Hi, I'd like you to start on a corded, tracked pool cleaning robot for people with private pools. They're tired of vacuuming by hand, and the cheap floor-only cleaners leave a dirty line at the water's edge. Ours has to do floor, walls and waterline. We plan on 20,000 a year in the middle of the market, so cost matters, but it mustn't feel like a bargain product.

It works down to 2 m in chlorinated water and strong sun, in cycles of up to 4 hours. I want at least 10 m a minute along the floor and 18 m³/h through clean filters. It should hold back grit down to 0.2 mm and take 2.5 litres of dirt, which the owner empties from above without tools. It runs from our existing poolside box through 18 m of cable: 24 V, 160 W, 6.7 A continuous and 10 A for 2 s. The box has the timer and the only switch, and we can trim its voltage up for cable loss. Anything electrical under water has to be IP68.

One person lifts it out while it's still full of water, so it must take that, and it should be empty within 10 s. Keep it under 14 kg without cable, and inside 600 x 550 x 300 mm when packed, again without cable. People will drag it to the edge by the cable, so allow for a 100 N pull. A dealer must be able to change the cable without opening any sealed electronics. A 12 mm test finger must not reach the pump's blades. Owners also want to see at night where it is, from any side of the pool.

# The design

**1. What the brief turns into**

- Lifting out: 12.5 kg of robot and about 15 litres of water weigh 27.5 kg. The handle is designed for 280 N, and tested with 540 N for a jerk.
- Depth: 2 m is 0.2 bar. Every sealed box is tested at 0.5 bar.
- Wall: the robot must press itself on and weigh little under water.
- Power: pump, two drives, lights and control share 6.7 A.

**2. Staying on the wall**

A central propeller draws water in through the belly and blows it out of the top. At 20 m³/h the 71 mm outlet gives 1.4 m/s, so the thrust is 5.6 kg/s x 1.4 = 8 N toward the wall.

Four closed-cell foam blocks of about 0.27 litre each bring the flooded weight down to 4 N. Without their roughly 10 N of lift it would be 14 N, more than the thrust, and the robot would need a friction coefficient of 1.8. With them it needs 0.5. A stronger pump could replace the foam, but the supply has no power left for one. Rollers, bumper and handle have flood holes and vents, so air trapped in them doesn't upset the balance. The air above the cassettes' mesh can leave only by their lids' play, which has to be tested.

**3. Two drives, and brushes that carry the robot**

One motor for both tracks would need a clutch or a side jet to steer. Two gearmotors steer by skidding, so each brush roller is split at the centre.

- The fins reach 51 mm from the axle and touch the floor. The track lugs run 14.5 mm higher.
- Speed: 50 rpm x 15/20 teeth = 37.5 rpm. On a 102 mm brush that is 12 m/min.
- Force: 2.7 N m rated becomes 3.6 N m at the roller, or 71 N a side and 141 N in all. The worst need is a skid turn with the full dry weight on the brushes: 123 N x 0.8 = 98 N.

**4. Keeping the track on its pulley**

The pulley sits high, at z 105, so that its shaft leaves the sealed box well above the lid. A track running straight from there to the rollers would wrap it by only 26°, about one tooth. A guide wheel on each side raises that to about 124°, or five teeth.

The TPU track is moulded 1.5 % short and pulls with 60 N, without a tensioner. At rated torque the runs differ by 2.7 / 0.0236 = 114 N, which leaves 3 N in the slack run of a new track. But stretched TPU relaxes: 5 % less pull uses that up, and a third less leaves the run slack even in a skid turn. A tensioner or a shorter track has to be worked out before release.

A 6805 bearing in the chassis carries the pulley, so track pull stays off the gearmotor and its lip seal. A sintered stainless pin joins shaft and pulley as an Oldham coupling, with 0.6 mm of slide each way.

**5. One sealed box for three motors**

Three separate housings would mean three lids and more cable seals. One PC-ABS box holds the motors and the controller.

- Lid: at 0.5 bar, 284 x 100 mm carries 1,420 N, or about 100 N on each of 14 screws. The 3 mm cord is squeezed by 0.7 mm.
- Pump: a brushless motor drives the propeller directly through two lip seals.
- Heat: an anodised aluminium spreader carries the pump motor and stands with its neck in the stream. 22 W x 0.4 K/W is about 9 K above the water.
- Current: 4.6 A for the pump, 2 x 0.9 A for the drives and about 0.1 A for the rest make 6.5 A. With both drives at their 2 A limit it is 8.7 A. The pump starts first, at 9 A. Beyond 2 s the controller holds the two drives together to 1.55 A, to stay within 160 W.

**6. Water in, dirt held, water out**

- Two belly slots of 204 x 20 mm give 78 cm² and 0.7 m/s.
- Each slot feeds a cassette with 180 micron mesh and about 1.6 litres above its flap. It lifts out through a hatch in the dome.
- Soft foam seals each cassette's seat on the intake, since grit would pass a bare one. A 7 mm ring glued round the intake's neck is squeezed to under 6 mm by the shut hatch, and pushes back with about 14 cm² x 8 kPa = 11 N.
- The propeller is 69 mm across with 45 mm pitch. At 2,800 rpm it would move 27 m³/h without slip; I expect 20.
- A cage below and a grille above keep fingers out.
- Flapped drains in the side walls open 60 cm². At a mean 0.5 m/s they pass 3 litres a second.

**7. The handle**

A fixed hoop would stand 490 mm high and miss the packing height, so it folds about pivots at z 212. Two ASA halves are welded into a closed section. With 280 N at mid-grip and 386 mm between pivots, the moment is 27 N m and the stress about 15 MPa. Foam in the shoulders floats it. Hand knobs clamp it against rubber washers.

**8. Making 20,000 a year**

- Most plastic parts are injection moulded: ABS for the tub, ASA where the sun reaches, PC for the light bumper, acetal for wheels and bushes. They need draft, even walls and few slides.
- Side covers, hatches, cassettes and handle halves are each one shape used twice, turned half round, which saves moulds.
- Roller tubes are sawn from extruded PVC, and axles are cut from 316 bar.
- Flaps are die-cut from silicone sheet, the cassettes' gaskets from EPDM foam. Motor brackets are stamped; they stay dry inside the box.
- Chassis and side cover shrink differently. One round socket places the cover, and a slot at the far post gives way by 0.7 mm each way.
- Bought: motors, bearings, seals, sockets, mesh, LEDs, screws and cable.

**9. Cable and leads**

The 11 mm floating cable has 2.5 mm² cores. 36 m of copper is 0.25 ohm, so it drops 1.6 V, which the supply adds. Its 18 mm plug passes a 20 mm hole in the chassis. The cable is clamped on the box roof and plugs into a sealed socket. Leads inside the box have 120 mm to spare, so they can be plugged in with the lid beside it. Four potted boards with five LEDs each light the bumper's corners.

**10. Order of assembly**

1. Screw the foam blocks into the chassis.
2. Fit seals, heat spreader, sockets and motors to the box. Plug in the controller, close the lid and test at 0.5 bar.
3. Add propeller and shroud, and screw the unit into the chassis.
4. Fit the rollers on their axles from below, then the bottom plate with its two gaskets glued on.
5. Pot the light boards, close the bumper, mount it and plug it in.
6. On each side fit drive pin, bearing, pulley, guide wheels, drain flap, track, wheel flanges and cover.
7. Insert the cassettes and mount the welded handle.
8. Pass the cable through, plug it in and clamp it. Fit the dome with its hatches, then the cable floats.

**11. Service**

- Filters: fold the handle away, open a hatch, lift out the cassette.
- Cable: four dome screws, two clamp screws and one plug. The sealed box stays shut.
- Track: four screws release the side cover. Snapped-in bushes hold the wheels' outer flanges and have to be replaced with the track.

**12. Check against the brief**

The model that follows doesn't yet have the gaskets for lids and hatches, filtered vents, floor drains and deeper mesh asked for in this table; all of them hold up its release.

| Target | Verdict |
|---|---|
| 10 m/min | met, 12 |
| 18 m³/h | to be tested, 20 expected |
| 0.2 mm grit, 2.5 litres | volume met, about 3.2 litres; grit missed: the mesh holds 0.18 mm and the cassettes' seats are sealed, but the cassette's lid has 0.2 mm of play, and the pump draws unfiltered water through the two 5 mm holes in the bottom plate, the two 3 mm vents in the dome and the 0.6 mm seams round the hatches. The hatches need soft gaskets that run past hinge and clips, and the vents a filter that still lets the air out; both are to be worked out. So is a gasket for the lids, whose play is the way out for 0.27 litre of air above the mesh of each cassette. Shut in, that air would lift by 5.3 N, more than the flooded weight of 4 N. It pushes with only 0.17 kPa, and a vent of wet 180 micron mesh can hold back 1.6 kPa. For the holes see "Empty in 10 s" |
| Emptying without tools | met, hatch and cassette lid are only snapped shut |
| Floor, walls, waterline | to be tested; depends on wet grip, and on the cassettes' air leaving by their lids' play, which may hold it back when wet. At the waterline each 0.1 litre of parts above water adds 1 N to the flooded 4 N, against 8 N of thrust; how high it can climb, and where the foam should sit for that, must be worked out |
| 24 V, 160 W | met, 25.6 V x 6.25 A = 160 W at the box. At full load the trimmed 25.6 V x 6.5 A would be 166 W, 4 % too much, so beyond 2 s the controller holds the two drives together to 160 / 25.6 - 4.7 = 1.55 A, which leaves about 120 N of pull for the 98 N of a skid turn |
| 2 m, IP68 | to be tested on every box and on the potted lights |
| 4-hour cycles | to be tested, 9 K rise expected at the pump motor's face; the gearmotors add about 2 x 7.5 W inside the box, whose air temperature is still to be calculated |
| Chlorine and sun | to be tested |
| Lifting full | 15 MPa at mid-grip; joints to be tested. A jerk can double the 270 N and drop the robot on a foot, so handle and pivots are tested with 540 N; mid-grip then sees 29 MPa, below ASA's yield of about 40 |
| Empty in 10 s | missed for the last half litre or so, which lies below the drains and leaves by two 5 mm holes, and for some 0.3 litre below the cassettes' mesh; the rest is expected in 5 s, to be tested. Wider floor drains, with flaps that the pump sucks shut, must replace the two holes, and the mesh in each cassette's outer wall must reach down almost to the floor; the drains' size, and the mesh's way past the posts of the flap's screws, are to be worked out |
| 14 kg | met, 12.5 kg estimated |
| 600 x 550 x 300 mm | met, 533 x 486 x 269 with the handle folded |
| 100 N on the cable | to be tested |
| Cable change | met, the plug is outside the sealed box and its 18 mm pass the 20 mm hole |
| 12 mm finger | met, cage slots about 8 mm at their inner edge, grille gaps 9.4 mm at most |
| Seen at night | to be tested, lights at all four corners |
| Mid-market cost | not costed; parts, moulds and assembly must be priced before release |

Weak spots that stay open:

- With clogged filters the pump is expected to need its full rated 0.30 N m, and wall grip falls with the flow. The flow at which it slips must be found, so that the controller can end the climb first.
- Above rated drive torque, and below it once the track has relaxed, the slack run goes loose and may jump a tooth. The controller limits the current, reverses a jammed track and then cuts it off. Its 2 A still allow 6 N m, so the limit must come down to what the track can carry.
- The cover's stub that steadies the pulley can sit 0.4 mm off centre in a gap of about a quarter millimetre, so it may rub. A wider gap would let the pulley tilt more, so the stub needs a bush or a more closely placed cover.
- The spreader depends on its anodised skin in pool water. Scratched, it can pit, so a further coating for the neck has to be chosen and soak-tested.

design.py (build123d, millimetres) builds the pieces and their assembly, and ends with product, the parts list, where each made piece names the folder of its shop programs. Part 1 of 4:

FILE: design.py
"""Corded tracked pool cleaner: two track drives, four brush rollers, a propeller pump, two filter cassettes, a lit bumper and a float handle."""
import math
from functools import cache

from build123d import *


DRAFT = 1
WALL = 2.5
SEAM = 0.6
FAR = 600

# Thread-forming screws: size, pilot hole, clearance hole, boss
BIG, BIG_PILOT, BIG_CLEAR, BIG_BOSS = 4.2, 3.3, 4.6, 9
MID, MID_PILOT, MID_CLEAR, MID_BOSS = 3.5, 2.8, 3.9, 7.5
SMALL, SMALL_PILOT, SMALL_CLEAR, SMALL_BOSS = 2.9, 2.3, 3.3, 6.5
BIG_PILOT_HARD, SMALL_PILOT_HARD = 3.55, 2.5  # in polycarbonate and filled nylon

# Rollers
AXLE_Y, AXLE_Z = 202, 51
AXLE_D, AXLE_HALF, AXLE_CHAMFER = 12, 231, 2
FUNNEL_D, FUNNEL_L = 18, 6  # catches an axle end 5 off its place; the stretched track pulls it 4
BRUSH_R, SLEEVE_R, FINS, FIN_T = 51, 34, 12, 2
RIBS, RIB_L, RIB_T, RIB_R, RIB_SLANT = 9, 17, 1.8, 48, 50
TUBE_D, TUBE_WALL, TUBE_X0, TUBE_X1 = 63, 3, 7, 181  # extruded to its bore, which holds within 0.2
SPIGOT_L, SPIGOT_SEAT, SPIGOT_PLAY, KEY_W, KEY_L = 12, 7, 0.5, 8, 9
STUD_HOLE, STUD_DEEP, STUD_W, STUD_H = 6, 8.5, 4.4, 0.95
FLOOD_HOLES, FLOOD_D, FLOOD_R, VENT_SLOTS, VENT_W = 6, 9.5, 17.5, 4, 10  # the rollers fill through their wheels, and the air leaves by slots in their hubs
FLANGE_T, WHEEL_FLANGE_R, HUB_FLANGE_R, OUTER_FLANGE_R = 3, 41, 39, 34
WHEEL_L, NAVE_D, RIM_DRAFT, RIM_KEY = 31, 22, 0.8, 1.8
BEAD, FLANGE_WEB, SLEEVE_GRIP = 0.4, 2, 0.7
BUSH_D, BUSH_L, BUSH_PLAY, BUSH_FLANGE_D, BUSH_FLANGE_T = 16, 8, 0.25, 21, 1.7
SUPPORT_R, SUPPORT_T = 38, 4
TENON_Y, TENON_W, TENON_T, TENON_TOP = 137.5, 14, 3, 41

# Track drive
TRACK_X, TRACK_W, BELT_T, LUG_H, LUG_W = 187, 24, 4, 3, 7
TRACK_GRIP, GUIDE_GRIP = 1.4, 2  # the free track lies so far inside its toothed wheels and its guide wheels: it is 1.5 % short
TOOTH_H, TOOTH_ROOT, TOOTH_TIP = 2.5, 5.4, 3.8
WHEEL_TEETH, PULLEY_TEETH, TRACK_TEETH, PITCH = 20, 15, 108, 9.9
WHEEL_R, PULLEY_R = WHEEL_TEETH * PITCH / math.tau, PULLEY_TEETH * PITCH / math.tau
DRIVE_Z, GUIDE_Y, GUIDE_Z = 105, 65, 95
GUIDE_R, GUIDE_SEAT_X = 24, 195
GUIDE_BEARING = (10, 26, 8)  # 6000: bore, outside, width
DRIVE_BEARING = (25, 37, 7)  # 6805
SEAT_GAP, CRUSH_RIBS, CRUSH_D = 0.25, 8, 1.6  # a bearing's seat stands clear of the ring, and holds it by ribs
CRUSH = 0.04  # the ribs are drawn as the ring has crushed them; before that they stand 0.2 into it
DRIVE_SEAT_X, JOURNAL_X, PULLEY_X, STUB_D = 176.8, 166, 186, 10
PIN_D, PIN_AF, PIN_X, PIN_L, DRIVE_FLATS = 19, 16, 154, 26, 6
PIN_FLOAT, PIN_PLAY, PIN_CHAMFER, PIN_LAND = 0.6, 0.15, 0.6, 0.15  # the pin slides one way on its shaft and the other way in its pulley

# Side cover: outline corners (y, z, radius)
COVER_X, COVER_RIM_X, GUARD_X, HUMP_X, GUARD_Z, HUMP_Y = 233, 216, 197, 181, 88.6, 128
COVER_OUTLINE = [(214, 20, 14), (214, 92, 11), (138, 93, 40), (62, 140, 70)]
COVER_EDGE_R, NOSE_R, NOSE_X = 9, 30, 235
LOW_SCREW_Y, LOW_SCREW_Z, POST_END_X, WELL_D, COVER_WELL_D = 110, 37, 203, 9, 10
POST_TIP_D, POST_SOCKET, POST_PLAY, POST_LEAD = 9.6, 4, 0.15, 0.8  # the two low posts locate the cover, one in a round socket and one in a slot
COVER_SLIDE = 0.7  # each way, in that slot and in the three screw holes away from the round socket: cover and chassis shrink unequally
COVER_SCREWS = [(s * y, z) for y, z in ((GUIDE_Y, GUIDE_Z), (LOW_SCREW_Y, LOW_SCREW_Z)) for s in (1, -1)]
SLOT_POST, ROUND_POST = COVER_SCREWS[2:]

# Chassis: rows (z, half length, corner radius)
TUB_WALL, TUB_X, TUB_Z = 3, 176, 19
TUB_ROWS = [(TUB_Z, 138, 14), (55, 146, 18), (95, 159, 27), (135, 174, 37), (175, 181, 43), (228, 183, 45)]
FLOOR_WINDOW = (140, 79, 129)  # half width, from y, to y
PLATE_T, PLATE_X, PLATE_Y = 3, 173, 135  # its underside lies 1.5 above the lugs of the tracks
CUP_D, CUP_DEEP, WEEP_X, WEEP_D = 8, 3.3, 128, 5  # cups that sink the screw heads, and holes for the last water
PLATE_SCREWS = [(sx * x, sy * y) for x, y in ((158, 112), (60, 69)) for sx in (1, -1) for sy in (1, -1)]
INTAKE_Y, INTAKE_L, INTAKE_W, INTAKE_TOP = -109, 204, 20, 38  # 78 cm2 in all: 0.7 m/s at 20 m3/h
DRAIN_X, DRAIN_Z, DRAIN_H, DRAIN_PANES, DRAIN_PANE, DRAIN_BAR = 182, 42.5, 28, 9, 12, 2  # 60 cm2 in the two side walls: 15 litres run out in 5 s
DRAIN_LAP, DRAIN_SCREW_Y, DRAIN_SCREW_Z, FLAP_T = 3, 42, 64, 1.5
PIVOT_RIBS, PIVOT_RIB_PITCH, PIVOT_RIB_T, PIVOT_RIB_X, PIVOT_RIB_Z = 4, 6, 2.4, (185, 190), (143, 194)  # they carry the handle's pull down to the drive bearing's seat
EAR_X, EAR_Y, EAR_Z, EAR_W = 214, 94, 146, 20
RIM_GAP, SHELF_X, SHELF_Y = 0.15, 125, (180.5, 186.3)  # the shelves' reach at their ends and in the middle
FOAM_T, FOAM_W, FOAM_H, FOAM_Y, FOAM_Z = 48, 62, 96, 94, 84  # four blocks leave the flooded robot a weight of 4 N, against 8 N of jet thrust
FOAM_SEAT, FOAM_WASHER, FOAM_SCREW_L = 40, (4.3, 20, 1), 50

# Dome: the arch along its middle (y, z), and how far it falls away toward the sides (x, drop)
ARCH = [(0, 269), (28, 266.5), (56, 261), (88, 252), (120, 240), (148, 225), (167, 210), (180, 192), (187, 174), (191, 155)]
CROWN = [(0, 0), (35, 0.4), (70, 1.5), (100, 3), (127, 5.5), (148, 9), (163, 15), (173, 24), (179, 36), (182, 50)]
SKIRT = [(0, 222), (50, 216), (92, 203), (130, 185), (158, 174)]
WELL_R, WELL_Z, VENT_X, VENT_D = 36, 240, 42, 3
DOME_SCREW_X, DOME_SCREW_Y, DOME_SEAT_Z = 147, 157, 184
GROOVE_W = 1.2
PROP_Y, PROP_W, PROP_T, PROP_DROP = 15, 11, 1.8, 8  # lugs inside the rim of the tub, which keep the handle pivots apart

# Hatch
TAIL_X, TAIL_Y, TAIL_Z, TAIL_BEVEL, WING_X, WING_Y, SILL_Z = 126, 55.5, 261, 38, 138, 93, 184
PLATEAU, PLATEAU_EDGE = 1.2, [(126, 93), (124, 135), (117, 165), (108, 190)]
HOOD_Y0, HOOD_Y1, HOOD_Z0, HOOD_Z1, HOOD_X, HOOD_FOOT_X, HOOD_FOOT_Z = 78, 149, 254, 247, 56, 84, 219
POCKET_Y, POCKET_Z0, POCKET_Z1, POCKET_RISE, POCKET_X0, POCKET_X1 = 108, 229, 208, 10, 60, 90
SLOT_X, SLOT_L, HINGE_Y, HINGE_Z = 36, 20, 79, 243
ROD_D, ROD_HALF, ROD_PLAY, KEEPER_X, KEEPER_Y = 4, 134, 0.3, 132.5, 73.8
LEDGE_X, LEDGE_Y = 110, 173
CLIP_Y, CLIP_Z, CLIP_W, CLIP_T, CLIP_L, CLIP_BARB = 126, 216, 18, 2, 18, 0.8
HATCH_OPEN, HATCH_TILT = 127, 7

# Bumper: stations from the middle of the back to the middle of the side (inner x, y, outer x, y)
RING = [(0, 203, 0, 228), (28, 199, 28, 228), (58, 190.5, 58, 227), (98, 188, 100, 225), (133, 186, 141, 222), (158, 181, 177, 217),
        (176, 170, 209, 201), (187, 152, 230, 172), (191, 125, 238, 131), (191, 85, 238, 86), (191, 42, 238, 42), (191, 0, 238, 0)]
RING_Z, RING_RISE, RING_RISE_Y, RING_H, TRAY_H, RING_WALL, RING_LIP = 154, 15, 140, 25, 8, 3, 1
RING_SCREW_Y, RING_VENT, RING_RIB_T, RING_RIB_Z = 215.5, (78, 198), 1.6, 12
CREST_VENT_D = 5  # under each knob, where the ring is highest
HORN_X, HORN_Y, HORN_T, HORN_Z = (182, 204), 13, 2.6, 196
LEDS = [(106, 205), (142, 203), (178, 194), (205, 171), (215, 136)]
LIGHT_W, LIGHT_Z, BOARD_T, LIGHT_SCREWS = 15, 158, 1.6, [(124, 204), (210, 153.5)]
LIGHT_PADS = [(96, 205), (215.7, 126)]
LEAD_D, LEAD_Y, LEAD_HOLE = 3.5, -30, 13  # the light plug passes the holes in tray and chassis
TROUGH_GAP, TROUGH_WALL, TROUGH_Z, RESIN_Z = 1.2, 1.8, 164, 163

# Handle, from its pivot: stations from the grip to the arm's end (inner x, z, outer x, z, half thickness, place of the widest line)
PIVOT_Z, HANDLE_LEAN = 212, 5.5
HANDLE = [(0, 217, 0, 249, 15, 0.5), (24, 217, 24, 249, 15, 0.5), (47, 216, 47, 249, 16, 0.5), (72, 211, 69, 254, 25, 0.42), (96, 208, 94, 265, 31, 0.33),
          (118, 206, 117, 275, 33, 0.38), (130, 205, 131, 278, 33, 0.4), (152, 204, 161, 280, 34, 0.44), (172, 201, 196, 279, 34, 0.48), (186, 196, 226, 274, 33, 0.52),
          (194, 190, 239, 263, 32, 0.55), (200, 182, 242, 236, 31, 0.58), (206, 166, 242, 190, 28, 0.6), (212, 130, 243, 136, 22, 0.6),
          (215, 98, 241, 96, 18, 0.55), (212, 73, 235, 63, 15, 0.5), (202, 56, 225, 40, 13, 0.5), (190, 43, 214, 27, 12, 0.5), (187, 29, 207, 21, 12, 0.5), (187, 16, 203, 16, 12, 0.5)]
CAP_NOSE = [(63, 262), (70, 247), (82, 239), (94, 229)]
CAP_TOP_SEAM = [(94, 229), (133, 238), (177, 244), (210, 242), (226, 239)]
CAP_ARM_SEAM = [(231, 230), (232, 185), (233, 135), (231, 96), (226, 66), (217, 45), (205, 30)]
INLAY = [(70, 2.5), (112, 8), (157, 12), (204, 15), (244, 17), (258, 12), (263, 0)]  # z, half width
ARM_SCREWS, ARM_BOSS_L, ARM_PILOT_END = [(214, 172), (222, 90)], 2.5, 237.5  # x of the seat, z
DISH, DISH_D, DISH_SLANT, DISH_DEEP, ACCESS_D = (112, 208), 30, 5, 2, 8
DECK_END, KEEL_T, KEEL = 128, 2, [(74, 244), (114.5, 251), (110.5, 232), (94, 228), (82, 238)]  # a deck and a keel carry the grip on under each cap
HANDLE_VENTS = [(72, 248), (114, 270)]  # in the deck and in the cap
STEP_H, STEP_W, STEP_GRIP = 1.2, 1.1, 0.02  # stepped shear joints of the welded halves; the 0.25 by which they bind before the weld is drawn as melted away
GATE_PEG, GATE_PEG_D = (6, 233), 3
CAP_SLANT, TOP_SCREW_DEEP, TOWER_W = 12, 45, 14  # the cap's screw lies the way that the cap leaves its mould
EYE_X, EYE_L, EYE_D, ARM_END_Z, EYE_SCREW_Z = 186.5, 13.5, 30, 16, 28
TONGUE_X, TONGUE_T, TONGUE_NECK, TONGUE_W, TONGUE_TIP, TONGUE_TOP = 192, 4.5, 12.5, 16.5, 11, 35
SOCKET_X, SOCKET_TOP, ARM_END_SLOPE = 199, 38, 0.1  # the weld follows the arm's end and a wall behind the eye's tongue
KNOB_X, KNOB_D, KNOB_L, KNOB_RIBS = 200.5, 22, 33.5, 8
M6_WASHER = (6.4, 12, 1.6)  # ISO 7089, of steel under the bolt's head and of nylon under the knob
PIVOT_BOSS_D, PIVOT_SEAT_X, BOLT_D, BOLT_AF, BOLT_L, WASHER_T = 19, 179, 6, 10, 35, 1.5
HANDLE_FOLD = 91.5

# Motor unit
BOX_X, BOX_Y, BOX_R, BOX_Z0, BOX_Z1, BOX_WALL = 142, 50, 14, 36, 147, 3.5
BOX_FLANGE, BOX_FLANGE_T, LID_T = 11, 4, 4
BOX_RIBS, BOX_RIB_PITCH, BOX_RIB_T, BOX_RIB_H = 8, 31.25, 3.2, 7
LID_RIBS, LID_RIB_T, LID_RIB_H, LID_LIP_H, LID_BEAD, LID_PLAY = 14, 3, 9, 9, 2, 0.15  # at 0.5 bar the lid lifts 0.25 at the seal, of 0.7 squeeze
BOX_SCREWS = [(k * 2 * BOX_RIB_PITCH, s * 56.5) for k in range(-2, 3) for s in (1, -1)] + [(s * 148.5, y) for y in (-22, 22) for s in (1, -1)]
UNIT_SCREWS = [(sx * 162, sy * 36) for sx in (1, -1) for sy in (1, -1)]
CORD_D, GROOVE_DEEP, GROOVE_WIDE = 3, 2.3, 4
SHAFT_D, SHAFT_FLAT, SEAL = 8, 7, (8, 22, 7)  # DIN 3760 shaft seal
SEAL_X, SEAL_BOSS_D, MOUNT_Z = 141, 28, 131
GEARMOTOR_D, GEARMOTOR_L, GEARBOX_L, GEARMOTOR_X, DRIVE_SHAFT_END, MOTOR_PCD, MOTOR_PILOT = 42, 96, 42, 129, 168, 35, 25
BRACKET_T, BRACKET_W, BRACKET_X, BRACKET_Z, MOTOR_CLEAR = 2, 76, 84, 80, 4.5
BRACKET_SCREWS = [(x, s * 30) for x in (92, 118) for s in (1, -1)]
PUMP_D, PUMP_L, PUMP_FLANGE, PUMP_FLANGE_T, PUMP_HOLES, PUMP_PILOT = 56, 77, 57, 5, 47.14, 38.1  # NEMA 23 face
SPREADER_D, SPREADER_T, NECK_D, SPREADER_TOP, SPREADER_BORE, SPREADER_CHAMFER = 78, 4, 40, 162, 12, 1
PUMP_Z, PILOT_PLAY, PILOT_DEEP = MOUNT_Z - SPREADER_T, 0.1, 2
NECK_SEAL, NECK_SEAL_Z, NECK_GROOVE_D, COLLAR_Z, COLLAR_PLAY = (35, 3), 142, 35.4, 135, 0.15  # O-ring: bore, cord
PUMP_SHAFT_END, IMPELLER_Z, IMPELLER_D, IMPELLER_HUB, BLADES, BLADE_SWEEP, BLADE_PITCH, BLADE_T = 204, 184, 69, 15, 3, 80, 45, 2.4
SHROUD_Z, SHROUD_BELL_R, SHROUD_FOOT = 177, 42, 37
CAGE_BARS, CAGE_BAR_T, CAGE_R = 28, 2.4, (47, 57)  # 68 cm2 of slots, none wider than 9
GRILLE_RINGS, GRILLE_SPOKES, GRILLE_HUB, GRILLE_BAR, GRILLE_T = (17, 27), 12, 14, 1.3, 3
SUPPLY_SOCKET_AT, LIGHT_SOCKET_AT, SOCKET_H = (-72, 26), (66, -30), 4
CABLE_PLUG_D, CABLE_PLUG_L, LIGHT_PLUG_D, LIGHT_PLUG_L = 18, 44, 10, 30
CABLE_D, CABLE_Y, CABLE_PINCH, CABLE_HOLE, PORT_Z, RELIEF_L = 11, 24, 1, 20, 150.5, 34
CLAMP_X, CLAMP_L, CLAMP_PITCH, CLAMP_TEETH, BITE_PITCH, BITE_H, BITE_T = 105, 24, 24, 3, 8, 1.2, 1.6
BOARD_L, BOARD_W, BOARD_Z = 200, 76, 44
BOARD_SCREWS = [(x, y) for x in (-94, 0, 94) for y in (-33, 33)]
SOCKETS = {"supply": (-72, 29), "pump": (-42, 29), "left motor": (-48, -29), "right motor": (48, 29), "lights": (72, -29)}
HEADERS = {"Supply": (13.8, 9.7, 9.7, 16.5), "Pump": (9.8, 9.7, 9.7, 16.5), "Lead": (7.4, 5.8, 7, 9.8)}  # JST VH 3, VH 2 and XH 2: length, width, height, height with the plug
VH_POLES, VH_PITCH, VH_HOLE, VH_PEG, VH_PEG_D = {"supply": 3, "pump": 2}, 3.96, 1.7, (-1.5, 3.4), 1.45  # the peg's place from pin 1

# Filter cassette
BASKET_WALL, BASKET_Z0, BASKET_Z1, BASKET_R = 2, 24, 180, 6
BASKET_LOW, BASKET_HIGH = (116, -129, -91), (119, -162, -89.4)  # half width, front, back
NECK_TOP, FLAP_SCREW_X, FLAP_SCREW_Y, FLAP_BOSS, FLAP_R = 50, 75, -126.3, 6, 4
INTAKE_FLAP_T = 2  # silicone of 50 Shore A; it bridges the neck under the water inside when the robot is lifted
MESH_L, MESH_H, MESH_T, MESH_Z, PANES, PANE_BAR = 214, 116, 0.3, 112, (6, 2), 6
BAR_RIB_T, BAR_RIB_H, SKIRT_H, SKIRT_PLAY = 2.2, 3.4, 10, 0.3
CATCH_Y, CATCH_W, CATCH_Z, CATCH_H, BARB, TAB_W, TAB_Z = -126, 14, 154, 1.9, 1.6, 24, 140
GRIP_Y, GRIP_L, GRIP_LEG, GRIP_LIP, GRIP_Z, GRIP_TOP = -117, 80, 10, 8, 210, 222.5  # the shut hatch holds the cassette down on its intake
SEAT_GASKET_OUT = (2.2, 5.2)  # a ring of soft EPDM foam, drawn squeezed: free, it is 7 thick

# Cable floats
FLOAT_D, FLOAT_L, FLOAT_R, FLOAT_WALL = 38, 130, 12, 2
FLOAT_ROOF = 14.5  # of the air chambers

UP, DOWN, RIGHT, LEFT = (0, 0, 1), (0, 0, -1), (1, 0, 0), (-1, 0, 0)
ON_FLOOR = (Align.CENTER, Align.CENTER, Align.MIN)
CORNERS = [(1, 1), (-1, 1), (-1, -1), (1, -1)]
SLOPE = math.tan(math.radians(DRAFT))


# ---------------------------------------------------------------- features

def at(point, way=UP):
    """A place whose z points along way."""
    return Plane(point, z_dir=way).location


def across(x, y=0, z=0):
    """A place whose z points to the right."""
    return Pos(x, y, z) * Rot(0, 90, 0)


def peg(d, h, draft=DRAFT):
    """A round boss or core pin, d across at z = 0, that narrows toward z = h."""
    tip = d / 2 - abs(h) * math.tan(math.radians(draft))
    return turned([(0, 0), (d / 2, 0), (tip, h), (0, h)])


def oblong(d, slide, h, draft=0):
    """A boss or core pin like a peg, drawn out along y by so much each way."""
    with BuildPart() as part:
        with BuildSketch():
            SlotOverall(d + 2 * slide, d, rotation=90)
        extrude(amount=h, taper=draft)
    return part.part


def pilot(d, depth):
    """The hole for a thread-forming screw, from z = 0."""
    return peg(d + 0.1, depth, 0.7)


def bore(d, z0, z1):
    return turned([(0, z0), (d / 2, z0), (d / 2, z1), (0, z1)])


def turned(profile):
    with BuildPart() as part:
        with BuildSketch(Plane.XZ):
            with BuildLine():
                Polyline(*profile, close=True)
            make_face()
        revolve(axis=Axis.Z)
    return part.part


def pad(x0, x1, y0, y1, z0, z1, r=0, draft=0):
    """A rectangle at z0, drawn out to z1; it narrows by the draft on the way."""
    with BuildPart() as part:
        with BuildSketch(Plane.XY.offset(z0)):
            with Locations(((x0 + x1) / 2, (y0 + y1) / 2)):
                RectangleRounded(abs(x1 - x0), abs(y1 - y0), r) if r else Rectangle(abs(x1 - x0), abs(y1 - y0))
        extrude(amount=z1 - z0, taper=draft)
    return part.part


def prism(plane, points, depth, both=False):
    with BuildPart() as part:
        with BuildSketch(plane):
            with BuildLine():
                Polyline(*points, close=True)
            make_face()
        extrude(amount=depth, dir=plane.z_dir, both=both)
    return part.part


def shifted(points, by):
    """A row of points, moved to its right by so much."""
    out = []
    for k, (u, v) in enumerate(points):
        a, b = Vector(points[max(k - 1, 0)]), Vector(points[min(k + 1, len(points) - 1)])
        way = ((Vector(u, v) - a).normalized() if k else Vector()) + ((b - Vector(u, v)).normalized() if k < len(points) - 1 else Vector())
        way = way.normalized()
        out.append((u + by * way.Y, v - by * way.X))
    return out


def both_sides(half):
    """Points that start on the middle line, with their mirror images before them."""
    return [(-p[0], *p[1:]) for p in half[:0:-1]] + half


def evenly(rows, count):
    """So many stations at even steps, on a smooth curve through the given ones: a loft through uneven sections bulges."""
    steps = [(math.dist(a[:2], b[:2]) + math.dist(a[2:4], b[2:4])) / 2 for a, b in zip(rows, rows[1:])]
    rates = [[(v - u) / h for u, v in zip(a, b)] for a, b, h in zip(rows, rows[1:], steps)]
    slopes = [rates[0], *([2 * p * q / (p + q) if p * q > 0 else 0 for p, q in zip(a, b)] for a, b in zip(rates, rates[1:])), rates[-1]]
    out = []
    for i in range(count):
        run, k = i * sum(steps) / (count - 1), 0
        while k < len(steps) - 1 and run > steps[k]:
            run, k = run - steps[k], k + 1
        t, h = run / steps[k], steps[k]
        out.append(tuple((1 + 2 * t) * (1 - t) ** 2 * a + t * (1 - t) ** 2 * h * p + t * t * (3 - 2 * t) * b + t * t * (t - 1) * h * q
                         for a, b, p, q in zip(rows[k], rows[k + 1], slopes[k], slopes[k + 1])))
    return out


def bow(start, end, rise, fullness, crest=0.5, lean=2.5, steps=6):
    """Points of a full, rounded arch from start to end, highest at crest; both feet lean inward for draft."""
    start, span, points = Vector(start), Vector(end) - Vector(start), []
    for k in range(2 * steps + 1):
        turn = math.pi * k / (2 * steps)
        c, s = math.cos(turn), math.sin(turn)
        reach = (abs(c) ** fullness + s ** fullness) ** (-1 / fullness)
        half = span.length * (crest if c > 0 else 1 - crest)
        inward = min(math.tan(math.radians(lean)) * rise.length, half / 3) * s * reach
        points.append(start + span * crest - span.normalized() * ((half - inward) * c * reach) + rise * (s * reach))
    return points


def bow_curve(points, rise, lean=2.5):
    span, up = (points[-1] - points[0]).normalized() * math.tan(math.radians(lean)), rise.normalized()
    steps = [(points[1] - points[0]).length, (points[-1] - points[-2]).length]
    return Edge.make_spline(points, [(up + span) * steps[0], (span - up) * steps[1]], parameters=list(range(len(points))), scale=False)


def closed(curve, *corners):
    ends = [curve @ 1, *map(Vector, corners), curve @ 0]
    return Wire([curve, *(Edge.make_line(a, b) for a, b in zip(ends, ends[1:]))])


def crush_ribs(d, z0, z1, outward):
    """The ribs that hold a bearing ring whose seat is d across: on a shaft (1) or in a bore (-1)."""
    with BuildPart() as ribs:
        with PolarLocations(d / 2 + outward * (CRUSH - CRUSH_D / 2), CRUSH_RIBS, 180 / CRUSH_RIBS):
            add(bore(CRUSH_D, z0, z1))
    return ribs.part


def d_hole(play=0):
    """The section of a motor shaft with its flat."""
    with BuildSketch() as section:
        Circle((SHAFT_D + play) / 2)
        with Locations((SHAFT_FLAT - SHAFT_D / 2 + play / 2, 0)):
            Rectangle(SHAFT_D, SHAFT_D, align=(Align.MIN, Align.CENTER), mode=Mode.SUBTRACT)
    return section.sketch


def two_flats(d, flats, slide=0):
    """A round section with two flats across x, drawn out along them by so much each way."""
    with BuildSketch() as section:
        SlotOverall(d + 2 * slide, d, rotation=90) if slide else Circle(d / 2)
        Rectangle(flats, 2 * d, mode=Mode.INTERSECT)
    return section.sketch


# ---------------------------------------------------------------- dome and hatches

@cache
def dome_body(inset=0):
    """The dome as a solid, inset from its outer face; it runs on below the skirt."""
    wires = []
    for x, height in shifted(both_sides([(x, -drop) for x, drop in CROWN]), inset):
        points = [Vector(x, y, z) for y, z in shifted(both_sides(ARCH), -height)]
        runs = [math.dist(a, b) for a, b in zip(both_sides(ARCH), both_sides(ARCH)[1:])]
        arch = Edge.make_spline(points, parameters=[sum(runs[:k]) for k in range(len(points))])
        wires.append(closed(arch))
    return Solid.make_loft(wires)


@cache
def under_skirt(lift=0):
    """All that lies below the dome's lower edge."""
    (end, low) = SKIRT[-1]
    with BuildPart() as part:
        with BuildSketch(Plane.YZ):
            with BuildLine():
                Spline(*[(y, z + lift) for y, z in both_sides(SKIRT)])
                Polyline((end, low + lift), (FAR, low + lift), (FAR, -FAR), (-FAR, -FAR), (-FAR, low + lift), (-end, low + lift))
            make_face()
        extrude(amount=FAR, both=True)
    return part.part


@cache
def hatch_outline(gap=0):
    """The room of the front hatch. Its tail is bevelled, since it dips under the dome as the hatch opens."""
    half = [(TAIL_X + gap, 8 - TAIL_Y), (TAIL_X + gap, gap - WING_Y), (WING_X + gap, gap - WING_Y), (WING_X + gap, -FAR / 2)]
    run = 12 * math.tan(math.radians(TAIL_BEVEL))
    with BuildPart() as bevel:
        for x, drop in both_sides([(0, 0), (WING_X, 6.5)]):
            with BuildSketch(Plane.YZ.offset(x)):
                with Locations((1.15 * gap - TAIL_Y, TAIL_Z - drop)):
                    Polygon((run, -12), (30, -12), (30, 50), (-run, 50), (-run, 12), align=None)
        loft()
    with BuildPart() as part:
        add(prism(Plane.XY.offset(SILL_Z), half + [(-x, y) for x, y in half[::-1]], 100))
        add(bevel.part, mode=Mode.SUBTRACT)
    return part.part


def rod_slot(half):
    """The hinge rod's room, open downward."""
    with BuildPart() as part:
        with BuildSketch(Plane.YZ):
            with Locations((-HINGE_Y, HINGE_Z - 5)):
                SlotCenterToCenter(10, ROD_D + ROD_PLAY, rotation=90)
        extrude(amount=half, both=True)
    return part.part


DOME_SCREWS = [(sx * DOME_SCREW_X, sy * DOME_SCREW_Y) for sx, sy in CORNERS]
HATCH_DRAW = Pos(0, -HINGE_Y, HINGE_Z) * Rot(HATCH_TILT, 0, 0) * Pos(0, HINGE_Y, -HINGE_Z)  # the hatch leaves its mould leaning forward
CLIPS = [HATCH_DRAW * Pos(side * WING_X, -CLIP_Y, CLIP_Z) * Rot(0, 0, 90 - 90 * side) for side in (1, -1)]  # at each clip's barb; x points outward


def strikers():
    """The two walls under the dome that the front hatch's clips catch on; they reach forward along the barbs' way."""
    with BuildPart() as part:
        for side in (1, -1):
            add(pad(side * (WING_X + SEAM + 0.4), side * (WING_X + SEAM + 2), -CLIP_Y - 16, -CLIP_Y + 15, CLIP_Z - 9, CLIP_Z + 30, draft=-0.6))
        split(bisect_by=Plane(CLIPS[0]))
    return part.part


def hatch_clip():
    """A leaf under the hatch's edge; its barb has a ramp each way."""
    reach = SEAM + 0.4 + CLIP_BARB
    with BuildPart() as clip:
        add(prism(Plane.XZ, [(-0.05, CLIP_L + 8), (0.25, 0.6), (reach, 0.85 - reach), (reach, 0.35 - reach), (0.25, -5.5), (0.3 - CLIP_T + 0.35, -5.5), (-CLIP_T, CLIP_L + 8)], CLIP_W, True))
        add(pad(-5, 5, -CLIP_W / 2, CLIP_W / 2, -6, CLIP_L + 9, draft=-DRAFT), mode=Mode.INTERSECT)
    return clip.part


def dome_wells():
    """The outlet well and the four screw wells."""
    with BuildPart() as part:
        with Locations((0, 0, ARCH[0][1] + 2)):
            add(peg(2 * WELL_R + 0.6, WELL_Z - ARCH[0][1] - 4))
        with Locations(*[(x, y, DOME_SEAT_Z + WALL) for x, y in DOME_SCREWS]):
            add(peg(WELL_D - 0.5, 35, -DRAFT))
    return part.part


def dome_prop():
    """A rib whose foot reaches down inside the tub's right wall."""
    rim, wall = SKIRT[0][1], tub_x(SKIRT[0][1] - PROP_DROP) - TUB_WALL - 0.1
    foot, back = rim - PROP_DROP, wall - PROP_W
    with BuildPart() as prop:
        add(prism(Plane.XZ, [(back, foot), (wall - 1.5, foot), (wall, foot + 3), (wall + 0.1, rim + 0.5), (wall + 3.5, rim + 0.5), (wall + 3.5, rim + 32), (back - 1, rim + 32)], PROP_T, True))
        add(pad(back - 5, wall + 5, 0.3 - PROP_T / 2, PROP_T / 2 - 0.3, foot, rim + 32, draft=-0.6), mode=Mode.INTERSECT)
    return prop.part


def make_dome():
    with BuildPart() as props:
        with PolarLocations(0, 2):
            add([Pos(0, y) * dome_prop() for y in (PROP_Y, -PROP_Y)])
        add(dome_body(WALL / 2), mode=Mode.INTERSECT)
    with BuildPart() as fittings:
        with Locations((0, 0, WELL_Z)):
            add(peg(2 * WELL_R + 2 * WALL - 0.6, 40, -DRAFT))
        with Locations(*[(x, y, DOME_SEAT_Z) for x, y in DOME_SCREWS]):
            add(peg(WELL_D + 4, 35, -DRAFT))
        for sx, sy in CORNERS:  # forks of the hinge rods
            add(pad(sx * (TAIL_X + 2), sx * (ROD_HALF + 2.5), sy * (HINGE_Y - 4.5), sy * (HINGE_Y + 4.5), HINGE_Z - ROD_D / 2 - 0.1, HINGE_Z + 20, draft=-DRAFT))
            with Locations((sx * KEEPER_X, sy * KEEPER_Y, HINGE_Z - ROD_D / 2 - 0.1)):
                add(peg(SMALL_BOSS, 20, -DRAFT))
        for side in (1, -1):  # ledges on which the hatches land
            add(pad(-LEDGE_X, LEDGE_X, side * LEDGE_Y, side * FAR / 3, SILL_Z, SILL_Z - 2))
        with PolarLocations(0, 2):
            add(strikers())
    with BuildPart() as grooves:
        for side in (1, -1):
            add(pad(side * (WING_X + SEAM), side * (WING_X + SEAM + GROOVE_W), -WING_Y, WING_Y, SKIRT[0][1], FAR / 2))
        add(dome_body(0.6), mode=Mode.SUBTRACT)
    with BuildPart() as room:
        add(dome_body(WALL))
        add(fittings.part, mode=Mode.SUBTRACT)
    with BuildPart() as dome:
        add(dome_body())
        add(room.part, mode=Mode.SUBTRACT)
        add(under_skirt(), mode=Mode.SUBTRACT)
        add(props.part)
        add(dome_wells(), mode=Mode.SUBTRACT)
        with PolarLocations(0, 2):
            add([hatch_outline(SEAM), rod_slot(ROD_HALF + 0.4)], mode=Mode.SUBTRACT)
        add(grooves.part, mode=Mode.SUBTRACT)
        with Locations((VENT_X, 0), (-VENT_X, 0)):
            add(bore(VENT_D, WELL_Z, FAR / 2), mode=Mode.SUBTRACT)
        with Locations(*DOME_SCREWS):
            add(bore(BIG_CLEAR, DOME_SEAT_Z - 1, DOME_SEAT_Z + 4), mode=Mode.SUBTRACT)
        with Locations(*[(sx * KEEPER_X, sy * KEEPER_Y) for sx, sy in CORNERS]):
            add(bore(SMALL_PILOT, HINGE_Z - 4, HINGE_Z + 4.4), mode=Mode.SUBTRACT)
    return dome.part


def scoop(y0, y1, depth, inset, over=0):
    """The trapezoid of the finger scoop, drawn out along its falling roof from y0 to y1."""
    flare, fall = (HOOD_FOOT_X - HOOD_X) / (HOOD_Z1 - HOOD_FOOT_Z), (HOOD_Z0 - HOOD_Z1) / (HOOD_Y1 - HOOD_Y0)
    half, top = HOOD_X - inset * (math.hypot(1, flare) - flare) - flare * over, HOOD_Z0 - fall * (y0 - HOOD_Y0) - inset + over
    with BuildPart() as part:
        with BuildSketch(Plane.XZ.offset(y0)) as section:
            Polygon((-half, top), (-half - flare * (depth + over), top - depth - over), (half + flare * (depth + over), top - depth - over), (half, top), align=None)
            fillet(section.vertices().group_by(Axis.Y)[-1], 14 - inset)
        extrude(amount=(y1 - y0) * math.hypot(1, fall), dir=(0, -1, -fall))
    return part.part


@cache
def hood(inset=0):
    """The raised scoop; its mouth leans back at the top."""
    with BuildPart() as part:
        add(scoop(HOOD_Y0, HOOD_Y1 + 15, 36, inset))
        split(bisect_by=Plane((0, inset - HOOD_Y1, HOOD_Z1), z_dir=(0, 1, -0.12)))
    return part.part


@cache
def finger_pocket(grow=0):
    """The hollow under the scoop: a dish that runs out into the hatch."""
    mouth = HOOD_Y1 + 30
    with BuildPart() as dish:
        for y, low in ((POCKET_Y - grow, POCKET_Z0), (mouth, POCKET_Z1)):
            with BuildSketch(Plane.XZ.offset(y)):
                with BuildLine():
                    ThreePointArc((-FAR / 5, low + POCKET_RISE - grow), (0, low - grow), (FAR / 5, low + POCKET_RISE - grow))
                    Polyline((FAR / 5, low + POCKET_RISE - grow), (FAR / 5, FAR / 2), (-FAR / 5, FAR / 2), (-FAR / 5, low + POCKET_RISE - grow))
                make_face()
        loft(ruled=True)
    with BuildPart() as part:
        add(scoop(POCKET_Y - 5, mouth + 5, 50, WALL - grow, 4 * grow))
        add(dish.part, mode=Mode.INTERSECT)
        plan = [(POCKET_X0 + grow, grow - POCKET_Y - 1), (POCKET_X1 + grow, -mouth)]
        add(prism(Plane.XY.offset(SILL_Z), plan + [(-x, y) for x, y in plan[::-1]], 100), mode=Mode.INTERSECT)
    return part.part


def hinge_slots():
    """The two slots, through which the mould forms the straps under the hinge rod."""
    with BuildPart() as part:
        r = (ROD_D + ROD_PLAY) / 2
        with Locations((SLOT_X, -HINGE_Y, HINGE_Z), (-SLOT_X, -HINGE_Y, HINGE_Z)):
            add([across(0) * bore(2 * r, -SLOT_L / 2, SLOT_L / 2), pad(-SLOT_L / 2, SLOT_L / 2, -r, r, 0, 30, draft=-DRAFT)])
    return HATCH_DRAW * part.part


def make_hatch():
    with BuildPart() as wings:
        with BuildSketch(Plane.XY.offset(SILL_Z - 5)):
            with BuildLine():
                edge = [(x, -y) for x, y in PLATEAU_EDGE]
                Spline(*edge)
                Polyline(edge[-1], (WING_X + 5, edge[-1][1]), (WING_X + 5, edge[0][1] + 3), (edge[0][0] + 0.5, edge[0][1] + 3), edge[0])
            make_face()
            mirror(about=Plane.YZ)
        extrude(amount=100, dir=UP)
        add(dome_body(), mode=Mode.SUBTRACT)
    with BuildPart() as knuckles:
        for side in (1, -1):
            for x0, x1 in ((SLOT_X - SLOT_L / 2 - WALL, SLOT_X + SLOT_L / 2 + WALL), (TAIL_X - 4, TAIL_X - 2)):
                add(pad(side * x0, side * x1, -HINGE_Y - 4.2, -HINGE_Y + 4.2, HINGE_Z - 4.5, HINGE_Z + 25, draft=-DRAFT))
        straps = [pad(side * (SLOT_X - SLOT_L / 2), side * (SLOT_X + SLOT_L / 2), -HINGE_Y - 6, -HINGE_Y + 6, HINGE_Z - 20, HINGE_Z + 30) for side in (1, -1)]
        add(rod_slot(TAIL_X).cut(*straps), mode=Mode.SUBTRACT)
    with BuildPart() as room:
        add(dome_body(WALL - PLATEAU / 2))
        add(hood(WALL))
        add(finger_pocket(WALL - 0.4), mode=Mode.SUBTRACT)
        add(HATCH_DRAW * knuckles.part, mode=Mode.SUBTRACT)
    with BuildPart() as clips:
        with Locations(*CLIPS):
            add(hatch_clip())
        add(dome_body(0.8), mode=Mode.INTERSECT)
    with BuildPart() as hatch:
        add(dome_body(-PLATEAU))
        add(hatch_outline(), mode=Mode.INTERSECT)
        add(wings.part, mode=Mode.SUBTRACT)
        add(hood())
        add(room.part, mode=Mode.SUBTRACT)
        add(finger_pocket(), mode=Mode.SUBTRACT)
        add(hinge_slots(), mode=Mode.SUBTRACT)
        add(clips.part)
    return hatch.part


def make_hinge_rod():
    with BuildPart() as rod:
        Cylinder(ROD_D / 2, 2 * ROD_HALF, align=ON_FLOOR)
        chamfer(rod.edges().filter_by(GeomType.CIRCLE), 0.5)
    return rod.part


# ---------------------------------------------------------------- bumper

def ring_z(y):
    """The bumper's seam rises toward the handle pivots."""
    return RING_Z + RING_RISE * (1 + math.cos(math.pi * min(abs(y) / RING_RISE_Y, 1))) / 2


@cache
def ring_body(side, inset=0):
    """The bumper above (side 1) or below (side -1) its seam, as a solid that runs a little past the seam."""
    height, fullness, lip, past = (RING_H, 2.6, RING_LIP, 2 + inset / 2) if side > 0 else (TRAY_H, 4, 0, 1.5 + inset / 4)
    wires = []
    for xi, yi, xo, yo in evenly(RING + [(xi, -yi, xo, -yo) for xi, yi, xo, yo in RING[-2::-1]], 31):
        z = ring_z((yi + yo) / 2) - side * past
        inner, outer = Vector(xi, yi, z), Vector(xo, yo, z)
        way, rise = (outer - inner).normalized(), Vector(0, 0, side * (height + past - inset))
        wires.append(closed(bow_curve(bow(inner + way * inset, outer - way * (inset + lip), rise, fullness), rise)))
    half = Solid.make_loft(wires)
    return half.fuse(half.mirror(Plane.YZ))


@cache
def under_ring(lift=0):
    """All that lies below the bumper's seam."""
    with BuildPart() as part:
        with BuildSketch(Plane.YZ):
            with BuildLine():
                Spline(*[(y, ring_z(y) + lift) for y in range(-RING_RISE_Y, RING_RISE_Y + 1, 20)], tangents=[(1, 0), (1, 0)])
                Polyline((RING_RISE_Y, RING_Z + lift), (FAR, RING_Z + lift), (FAR, -FAR), (-FAR, -FAR), (-FAR, RING_Z + lift), (-RING_RISE_Y, RING_Z + lift))
            make_face()
        extrude(amount=FAR, both=True)
    return part.part


EARS = [(sx * EAR_X, sy * EAR_Y) for sx, sy in CORNERS]
RING_NOSES = [(0, RING_SCREW_Y), (0, -RING_SCREW_Y)]
TRAY_GATES = [(sx * LEDS[2][0], sy * LEDS[2][1]) for sx, sy in CORNERS]  # pads under the tray, which the mould's drops feed
RING_BOSS_Z = RING_Z - 2


def make_bumper_top():
    with BuildPart() as ribs:  # across the ring at its screws; at the sides they leave the air a way to the crest
        for sx, sy in CORNERS:
            for x0, x1 in ((EAR_X, EAR_X + 30), (EAR_X - 9, EAR_X - 30)):
                add(pad(sx * x0, sx * x1, sy * EAR_Y - RING_RIB_T / 2, sy * EAR_Y + RING_RIB_T / 2, ring_z(EAR_Y) + RING_RIB_Z, RING_Z + 40, draft=-0.6))
        for _, y in RING_NOSES:
            add(pad(-RING_RIB_T / 2, RING_RIB_T / 2, y - 20, y + 20, RING_Z + RING_RIB_Z, RING_Z + 40, draft=-0.6))
    with BuildPart() as room:
        add(ring_body(1, RING_WALL))
        with Locations(*[(x, y, RING_BOSS_Z - 2) for x, y in EARS + RING_NOSES]):
            add(peg(BIG_BOSS - 0.5, 45, -0.6), mode=Mode.SUBTRACT)
        add(ribs.part, mode=Mode.SUBTRACT)
    with BuildPart() as horn:  # two stand under each pivot, astride the ribs of the chassis
        add(pad(*HORN_X, -HORN_T / 2, HORN_T / 2, RING_Z + RING_RISE - 2, HORN_Z, draft=0.6))
        fillet(horn.edges().filter_by(Axis.Y).group_by(Axis.Z)[-1], 3)
    with BuildPart() as top:
        add(ring_body(1))
        with PolarLocations(0, 2):
            add([Pos(0, y) * horn.part for y in (HORN_Y, -HORN_Y)])
        add(room.part, mode=Mode.SUBTRACT)
        add(under_ring(), mode=Mode.SUBTRACT)
        for x, y in EARS + RING_NOSES:
            with Locations((x, y, ring_z(y) - 0.5)):
                add(pilot(BIG_PILOT_HARD, RING_H - 4), mode=Mode.SUBTRACT)
        with Locations(*[(sx * RING_VENT[0], sy * RING_VENT[1]) for sx, sy in CORNERS]):
            add(bore(VENT_D, RING_Z + 5, RING_Z + 40), mode=Mode.SUBTRACT)
        with Locations((EAR_X, 0), (-EAR_X, 0)):
            add(bore(CREST_VENT_D, RING_Z + RING_RISE, RING_Z + 50), mode=Mode.SUBTRACT)
    return top.part


def trough(side, wall=0):
    """The room in which a light board is potted, or with wall, its outside."""
    with BuildPart() as part:
        with BuildSketch(Plane.XY.offset(TROUGH_Z)):
            with BuildLine():
                Polyline(*light_outline(side, TROUGH_GAP + wall), close=True)
            make_face()
        extrude(amount=TROUGH_Z - RING_Z + TRAY_H - 1.5, dir=DOWN, taper=-0.6 if wall else 0.6)
    return part.part


def light_post():
    return Pos(0, 0, LIGHT_Z) * peg(SMALL_BOSS, RING_Z - TRAY_H + 2 - LIGHT_Z, -DRAFT)

def make_bumper_tray():
    posts = [(sx * x, sy * y) for x, y in LIGHT_SCREWS for sx, sy in CORNERS]
    with BuildPart() as room:
        add(ring_body(-1, RING_WALL))
        with Locations(*[(x, y, RING_Z + 12) for x, y in EARS + RING_NOSES]):
            add(peg(BIG_BOSS + 0.5, -25, -DRAFT), mode=Mode.SUBTRACT)
    with BuildPart() as tray:
        add(ring_body(-1))
        add(room.part, mode=Mode.SUBTRACT)
        add(under_ring(), mode=Mode.INTERSECT)
        with Locations(*[(x, y, EAR_Z) for x, y in EARS]):
            add(peg(BIG_BOSS + 2, 5.5, -DRAFT))
        with Locations(*[(x, y, EAR_Z - 0.5) for x, y in RING_NOSES + TRAY_GATES]):
            add(peg(BIG_BOSS + 0.5, 2, -DRAFT))
        with PolarLocations(0, 2):
            add([trough(side, TROUGH_WALL) - trough(side) for side in (1, -1)])
        with Locations(*posts):
            add(light_post())
            add(bore(SMALL_PILOT_HARD, LIGHT_Z - 9.5, LIGHT_Z + 1), mode=Mode.SUBTRACT)
        with Locations(*EARS, *RING_NOSES):
            add(bore(BIG_CLEAR, EAR_Z - 2, RING_Z + 12), mode=Mode.SUBTRACT)
        with Locations(*[(sx * RING_VENT[0], sy * LEDS[0][1]) for sx, sy in CORNERS]):  # drains
            add(bore(7, EAR_Z - 2, RING_Z + 14), mode=Mode.SUBTRACT)
        with Locations((EAR_X + 4, LEAD_Y)):
            add(bore(LEAD_HOLE, EAR_Z - 2, RING_Z + 14), mode=Mode.SUBTRACT)
    return tray.part


def light_outline(side=1, grow=0):
    """The light board's edge: a strip that follows the lamps round the corner."""
    line = [(LEDS[0][0] - 14 - grow, LEDS[0][1]), *LEDS, (LEDS[-1][0] + 1, LEDS[-1][1] - 14 - grow)]
    return [(side * x, y) for x, y in shifted(line, LIGHT_W / 2 + grow) + shifted(line, -LIGHT_W / 2 - grow)[::-1]]


def make_light_board(side=1):
    with BuildPart() as board:
        add(prism(Plane.XY, light_outline(side), BOARD_T))
        with Locations(*[(side * x, y) for x, y in LIGHT_SCREWS]):
            add(bore(3.2, -1, 3), mode=Mode.SUBTRACT)
        with Locations(*[(side * x + leg, y) for x, y in LEDS for leg in (-1.27, 1.27)]):
            add(bore(0.9, -1, 3), mode=Mode.SUBTRACT)
    return board.part


def make_light_board_left():
    return make_light_board(-1)


def make_potting(side=1):
    """The resin in a trough: it covers the board, its screws and the ends of its leads, and leaves the lamps' lenses free."""
    top = LIGHT_Z + BOARD_T
    with BuildPart() as resin:
        add(trough(side))
        split(bisect_by=Plane.XY.offset(RESIN_Z), keep=Keep.BOTTOM)
        with BuildPart(mode=Mode.PRIVATE) as floor:
            add(ring_body(-1))
            add(ring_body(-1, RING_WALL), mode=Mode.SUBTRACT)
            split(bisect_by=Plane.XY.offset(RING_Z), keep=Keep.BOTTOM)
        add([floor.part, prism(Plane.XY.offset(LIGHT_Z), light_outline(side), BOARD_T)], mode=Mode.SUBTRACT)
        with Locations(*[(side * x, y) for x, y in LIGHT_SCREWS]):
            add([light_post(), bore(2 * SMALL, top, top + 0.85 * SMALL)], mode=Mode.SUBTRACT)
        with Locations(*[(side * x, y, top) for x, y in LEDS]):
            add(make_led(), mode=Mode.SUBTRACT)
    return resin.part


def make_potting_left():
    return make_potting(-1)


# ---------------------------------------------------------------- handle

def handle_rows():
    return evenly([(-r[0], r[1], -r[2], *r[3:]) for r in HANDLE[:0:-1]] + HANDLE, 53)


@cache
def handle_body(inset=0, whole=False):
    """The handle as a solid: the half behind its middle plane, or with whole, the entire handle all round."""
    rows = handle_rows()
    inner, outer = shifted([r[:2] for r in rows], -inset), shifted([r[2:4] for r in rows], inset)
    wires, base = [], -0.5 * bool(inset) * (not whole)
    for k, ((xi, zi), (xo, zo), (*_, thick, crest)) in enumerate(zip(inner, outer, rows)):
        if inset and k in (0, len(rows) - 1):
            zi = zo = ARM_END_Z + inset
        start, end, rise = Vector(xi, base, zi), Vector(xo, base, zo), Vector(0, thick - base - 1.05 * inset, 0)
        back = bow_curve(bow(start, end, rise, 2.7, crest), rise)
        wires.append(Wire([back, bow_curve(bow(end, start, -rise, 2.7, 1 - crest), -rise)]) if whole else closed(back))
    return Solid.make_loft(wires)


@cache
def cap_outline():
    """The part of the right shoulder and arm that the cap covers."""
    with BuildPart() as part:
        with BuildSketch(Plane.XZ) as outline:
            with BuildLine():
                Spline(*CAP_NOSE)
                Spline(*CAP_TOP_SEAM)
                RadiusArc(CAP_TOP_SEAM[-1], CAP_ARM_SEAM[0], 8)
                Spline(*CAP_ARM_SEAM)
                Polyline(CAP_ARM_SEAM[-1], (CAP_ARM_SEAM[-1][0] + 10, ARM_END_Z), (FAR / 2, ARM_END_Z), (FAR / 2, FAR / 2), (CAP_NOSE[0][0], FAR / 2), CAP_NOSE[0])
            make_face()
        for side in (1, -1):  # the seam falls away from the middle plane, for draft
            extrude(outline.sketch, amount=50, dir=(-SLOPE, side, -SLOPE))
    return part.part


@cache
def inlay_outline():
    """The window in the cap widens outward, so the inlay's screws draw the cap onto the arm."""
    wires, (low, _), (high, _) = [], INLAY[0], INLAY[-1]
    nominal = [(w, z) for z, w in INLAY] + [(-w, z) for z, w in INLAY[-2::-1]]
    runs = [math.dist(a, b) for a, b in zip(nominal, nominal[1:])]
    for x, grow, drop in ((CAP_ARM_SEAM[4][0], -0.7, -3), (CAP_ARM_SEAM[4][0] + 30, 0.7, 5)):
        edge = [Vector(x, y, z - drop * (high - z) / (high - low)) for y, z in shifted(nominal, grow)]
        wires.append(closed(Edge.make_spline(edge, parameters=[sum(runs[:k]) for k in range(len(edge))])))
    return Solid.make_loft(wires, ruled=True)


def web(x0, x1, z0, z1, start=-1, end=40, draft=-0.7):
    """A rib that stands in a handle half from its middle plane to its wall."""
    return Rot(-90, 0, 0) * pad(x0, x1, -z1, -z0, start, end, draft=draft)


DISH_AT = Pos(DISH[0], 0, DISH[1]) * Rot(0, DISH_SLANT, 0)
TOP_SCREW = Pos(DISH[0], 0, DISH[1]) * Rot(0, CAP_SLANT, 0) * Pos(0, 0, TOP_SCREW_DEEP)


def dish():
    """The round recess under the right shoulder."""
    r = DISH_D / 2
    return DISH_AT * turned([(0, -8), (r, -8), (r, DISH_DEEP - 2), (r - 1.5, DISH_DEEP - 0.7), (0, DISH_DEEP)])


def deck():
    """All that lies over the underside of the right deck, which follows the cap's seam and closes the handle to a box."""
    nose, top = shifted(CAP_NOSE, WALL), shifted(CAP_TOP_SEAM[:2], WALL)
    with BuildPart() as part:
        with BuildSketch(Plane.XZ.offset(1)):
            with BuildLine():
                Spline(*nose)
                Polyline(nose[-1], top[0], top[1], (top[1][0], FAR / 2), (nose[0][0], FAR / 2), nose[0])
            make_face()
        extrude(amount=50, dir=(-SLOPE, 1, -SLOPE))
        split(bisect_by=Plane((DECK_END, 0, 0), z_dir=(-1, SLOPE, 0)))
    return part.part


def seam_step(start, end, y0, y1):
    """A strip along the seam of the right half, between two depths in the wall: all along the inner edge and round the eye's socket, and on top of the grip."""
    rows, middle = handle_rows(), len(handle_rows()) // 2
    with BuildPart() as strip:
        with BuildSketch(Plane.XZ.offset(-y0)):
            with BuildLine():
                ends = []
                for depth in (start, end):
                    edge = shifted([r[:2] for r in rows], -depth)[middle:]
                    floor, back = ARM_END_Z + depth, SOCKET_X + WALL - depth
                    arm = Spline(*edge[:-1], (edge[-1][0], floor), tangents=[(1, 0), (ARM_END_SLOPE, -1)])
                    socket = Polyline(arm @ 1, (back, floor), (back, SOCKET_TOP - start))
                    ends.append((arm @ 0, socket @ 1))
                for a, b in zip(*ends):
                    Line(a, b)
            make_face()
            with BuildLine():
                a, b = [shifted([r[2:4] for r in rows], depth)[middle:middle + 3] for depth in (start, end)]
                Spline(*a)
                Spline(*b)
                Line(a[0], b[0])
                Line(a[-1], b[-1])
            make_face()
        extrude(amount=y1 - y0, dir=(0, 1, 0))
    return strip.part


def handle_holes():
    """The screws' recesses and the mouth for the pivot eye, all in the middle plane."""
    with BuildPart() as holes:
        for x, z in ARM_SCREWS:
            with Locations(across(x, 0, z)):
                add([bore(ACCESS_D, -20, 0), bore(MID_CLEAR, 0, 4)])
        with Locations(TOP_SCREW):
            add([bore(ACCESS_D, -TOP_SCREW_DEEP - 8, 0), bore(MID_CLEAR, 0, 4)])
        add(dish())
        with Locations(across(HANDLE_VENTS[0][0], 0, HANDLE_VENTS[0][1])):
            add(bore(VENT_D, -9, 0))
        with Locations(across(TONGUE_X - 3, 0, EYE_SCREW_Z)):
            add([bore(6.5, -8, 0), bore(SMALL_CLEAR, 0, 4)])
        add(pad(TONGUE_X - 0.1, TONGUE_X + TONGUE_T + 0.1, -2 * STEP_H, TONGUE_NECK / 2 + 0.1, ARM_END_Z - 1, ARM_END_Z + 4))
        mirror(about=Plane.YZ)
    return holes.part


def make_handle_half():
    """Two of them are welded at their seam, where the tongue of each one's right side binds in the step of the other's left."""
    with BuildPart() as ribs:  # screw seats, decks and the socket of the pivot eye
        for x, z in ARM_SCREWS:
            add(web(x, x + ARM_BOSS_L, z - 7, z + 7))
        add([TOP_SCREW * web(x, x + 1.6, -TOP_SCREW_DEEP - 5, 0) for x in (-TOWER_W / 2, TOWER_W / 2 - 1.6)])
        add(web(EYE_X - 5, TONGUE_X - 0.1, EYE_SCREW_Z - 6, EYE_SCREW_Z + 6))
        add(web(TONGUE_X - 1, SOCKET_X + 1, TONGUE_TOP - 3, TONGUE_TOP - 0.5, TONGUE_TIP / 2 + 0.1))
        add(web(SOCKET_X, SOCKET_X + WALL, ARM_END_Z, SOCKET_TOP))
        add([deck(), DISH_AT * web(-DISH_D / 2 - WALL, DISH_D / 2 + WALL, -8, DISH_DEEP + WALL - 0.5)])
        mirror(about=Plane.YZ)
    with BuildPart() as towers:  # they carry the seats of the caps' screws
        add(TOP_SCREW * web(0.1 - TOWER_W / 2, TOWER_W / 2 - 0.1, -30, WALL, 0, TOWER_W / 2, 0.7))
        add(TOP_SCREW * web(1.5 - TOWER_W / 2, TOWER_W / 2 - 1.5, -31, 0, 0, TOWER_W, 0.7), mode=Mode.SUBTRACT)
        add(prism(Plane.XZ, KEEL, -KEEL_T))
        mirror(about=Plane.YZ)
    with BuildPart() as room:
        add(handle_body(WALL))
        add(ribs.part, mode=Mode.SUBTRACT)
    with BuildPart() as half:
        add(handle_body())
        add(room.part, mode=Mode.SUBTRACT)
        with PolarLocations(0, 2):
            add(cap_outline(), mode=Mode.SUBTRACT)
        add(towers.part)
        add(at((GATE_PEG[0], -STEP_H, GATE_PEG[1]), (0, 1, 0)) * peg(GATE_PEG_D, HANDLE[0][4], -0.6))  # the sprue feeds this peg
        add(seam_step(WALL - STEP_W - 0.2, WALL - 0.2, -STEP_H, 0))
        add(seam_step(WALL - STEP_W - 0.2 + STEP_GRIP, WALL + 0.3, -0.5, STEP_H + 0.1).mirror(Plane.YZ), mode=Mode.SUBTRACT)
        add(handle_holes(), mode=Mode.SUBTRACT)
        split(bisect_by=Plane((0, 0, ARM_END_Z + 0.1), z_dir=(0, -SLOPE, 1)))
    return half.part


def make_handle_cap():
    with BuildPart() as boss:
        add(TOP_SCREW * Pos(0, 0, WALL + 0.1) * peg(MID_BOSS - 0.5, 40, -DRAFT))
        add(handle_body(1, True), mode=Mode.INTERSECT)
    with BuildPart() as cap:
        add(handle_body(0, True))
        add(cap_outline(), mode=Mode.INTERSECT)
        add(handle_body(WALL, True), mode=Mode.SUBTRACT)
        add(inlay_outline(), mode=Mode.SUBTRACT)
        chamfer([face.edges().sort_by(SortBy.LENGTH)[-1] for face in cap.faces().sort_by(SortBy.AREA)[-2:]], 0.3)  # the sharp edges along the arm
        add(boss.part)
        add(TOP_SCREW * pilot(MID_PILOT, 22.5), mode=Mode.SUBTRACT)
        with Locations(Pos(HANDLE_VENTS[1][0], 0, HANDLE_VENTS[1][1]) * Rot(0, CAP_SLANT, 0)):
            add(bore(VENT_D, -5, 10), mode=Mode.SUBTRACT)
    return cap.part


def make_handle_inlay():
    with BuildPart() as room:
        add(handle_body(WALL, True))
        with Locations(*[across(x + ARM_BOSS_L + 0.1, 0, z) for x, z in ARM_SCREWS]):
            add(peg(MID_BOSS - 0.6, 30, -DRAFT), mode=Mode.SUBTRACT)
    with BuildPart() as inlay:
        add(handle_body(0, True))
        add(inlay_outline(), mode=Mode.INTERSECT)
        add(room.part, mode=Mode.SUBTRACT)
        for x, z in ARM_SCREWS:
            with Locations(across(x + ARM_BOSS_L + 0.1, 0, z)):
                add(peg(MID_BOSS - 0.6, CAP_ARM_SEAM[4][0] - x, -DRAFT))
                add(pilot(MID_PILOT, ARM_PILOT_END - x - ARM_BOSS_L), mode=Mode.SUBTRACT)
    return inlay.part


def make_handle_float():
    with BuildPart() as foam:
        add(handle_body(WALL + 0.1, True))
        with BuildSketch(Plane.XZ):
            with Locations((DISH[0] + 20, DISH[1] + 8)):
                Rectangle(90, 80, align=(Align.MIN, Align.MIN))
        extrude(amount=40, both=True, taper=2, mode=Mode.INTERSECT)
    return foam.part


def make_pivot_eye():
    """Its axis is z; the tongue points to -x."""
    z0, shoulder = TONGUE_X - EYE_X, ARM_END_Z + WALL + 0.1
    with BuildPart() as eye:
        add(peg(EYE_D, EYE_L))
        with BuildSketch(Plane.XY.offset(z0)):
            edge = [(-10, TONGUE_NECK / 2), (-shoulder, TONGUE_NECK / 2), (-shoulder, TONGUE_W / 2), (4 - TONGUE_TOP, TONGUE_TIP / 2), (-TONGUE_TOP, TONGUE_TIP / 2)]
            Polygon(*edge, *[(x, -y) for x, y in edge[::-1]], align=None)
        extrude(amount=TONGUE_T, dir=UP, taper=0.6)
        with Locations((-EYE_SCREW_Z, 0, z0 + 1)):
            add(peg(SMALL_BOSS - 0.5, TONGUE_T + 1))
        add(bore(M6_WASHER[1] + 1, KNOB_X - M6_WASHER[2] - EYE_X, EYE_L), mode=Mode.SUBTRACT)
        add(turned([(6.3, 3), (11.3, 3), (11.5, EYE_L), (6.1, EYE_L)]), mode=Mode.SUBTRACT)
        add(peg(BOLT_D + 0.2, EYE_L, -0.6), mode=Mode.SUBTRACT)
        with Locations((-EYE_SCREW_Z, 0)):
            add(bore(SMALL_PILOT_HARD, 0, EYE_L), mode=Mode.SUBTRACT)
    return eye.part
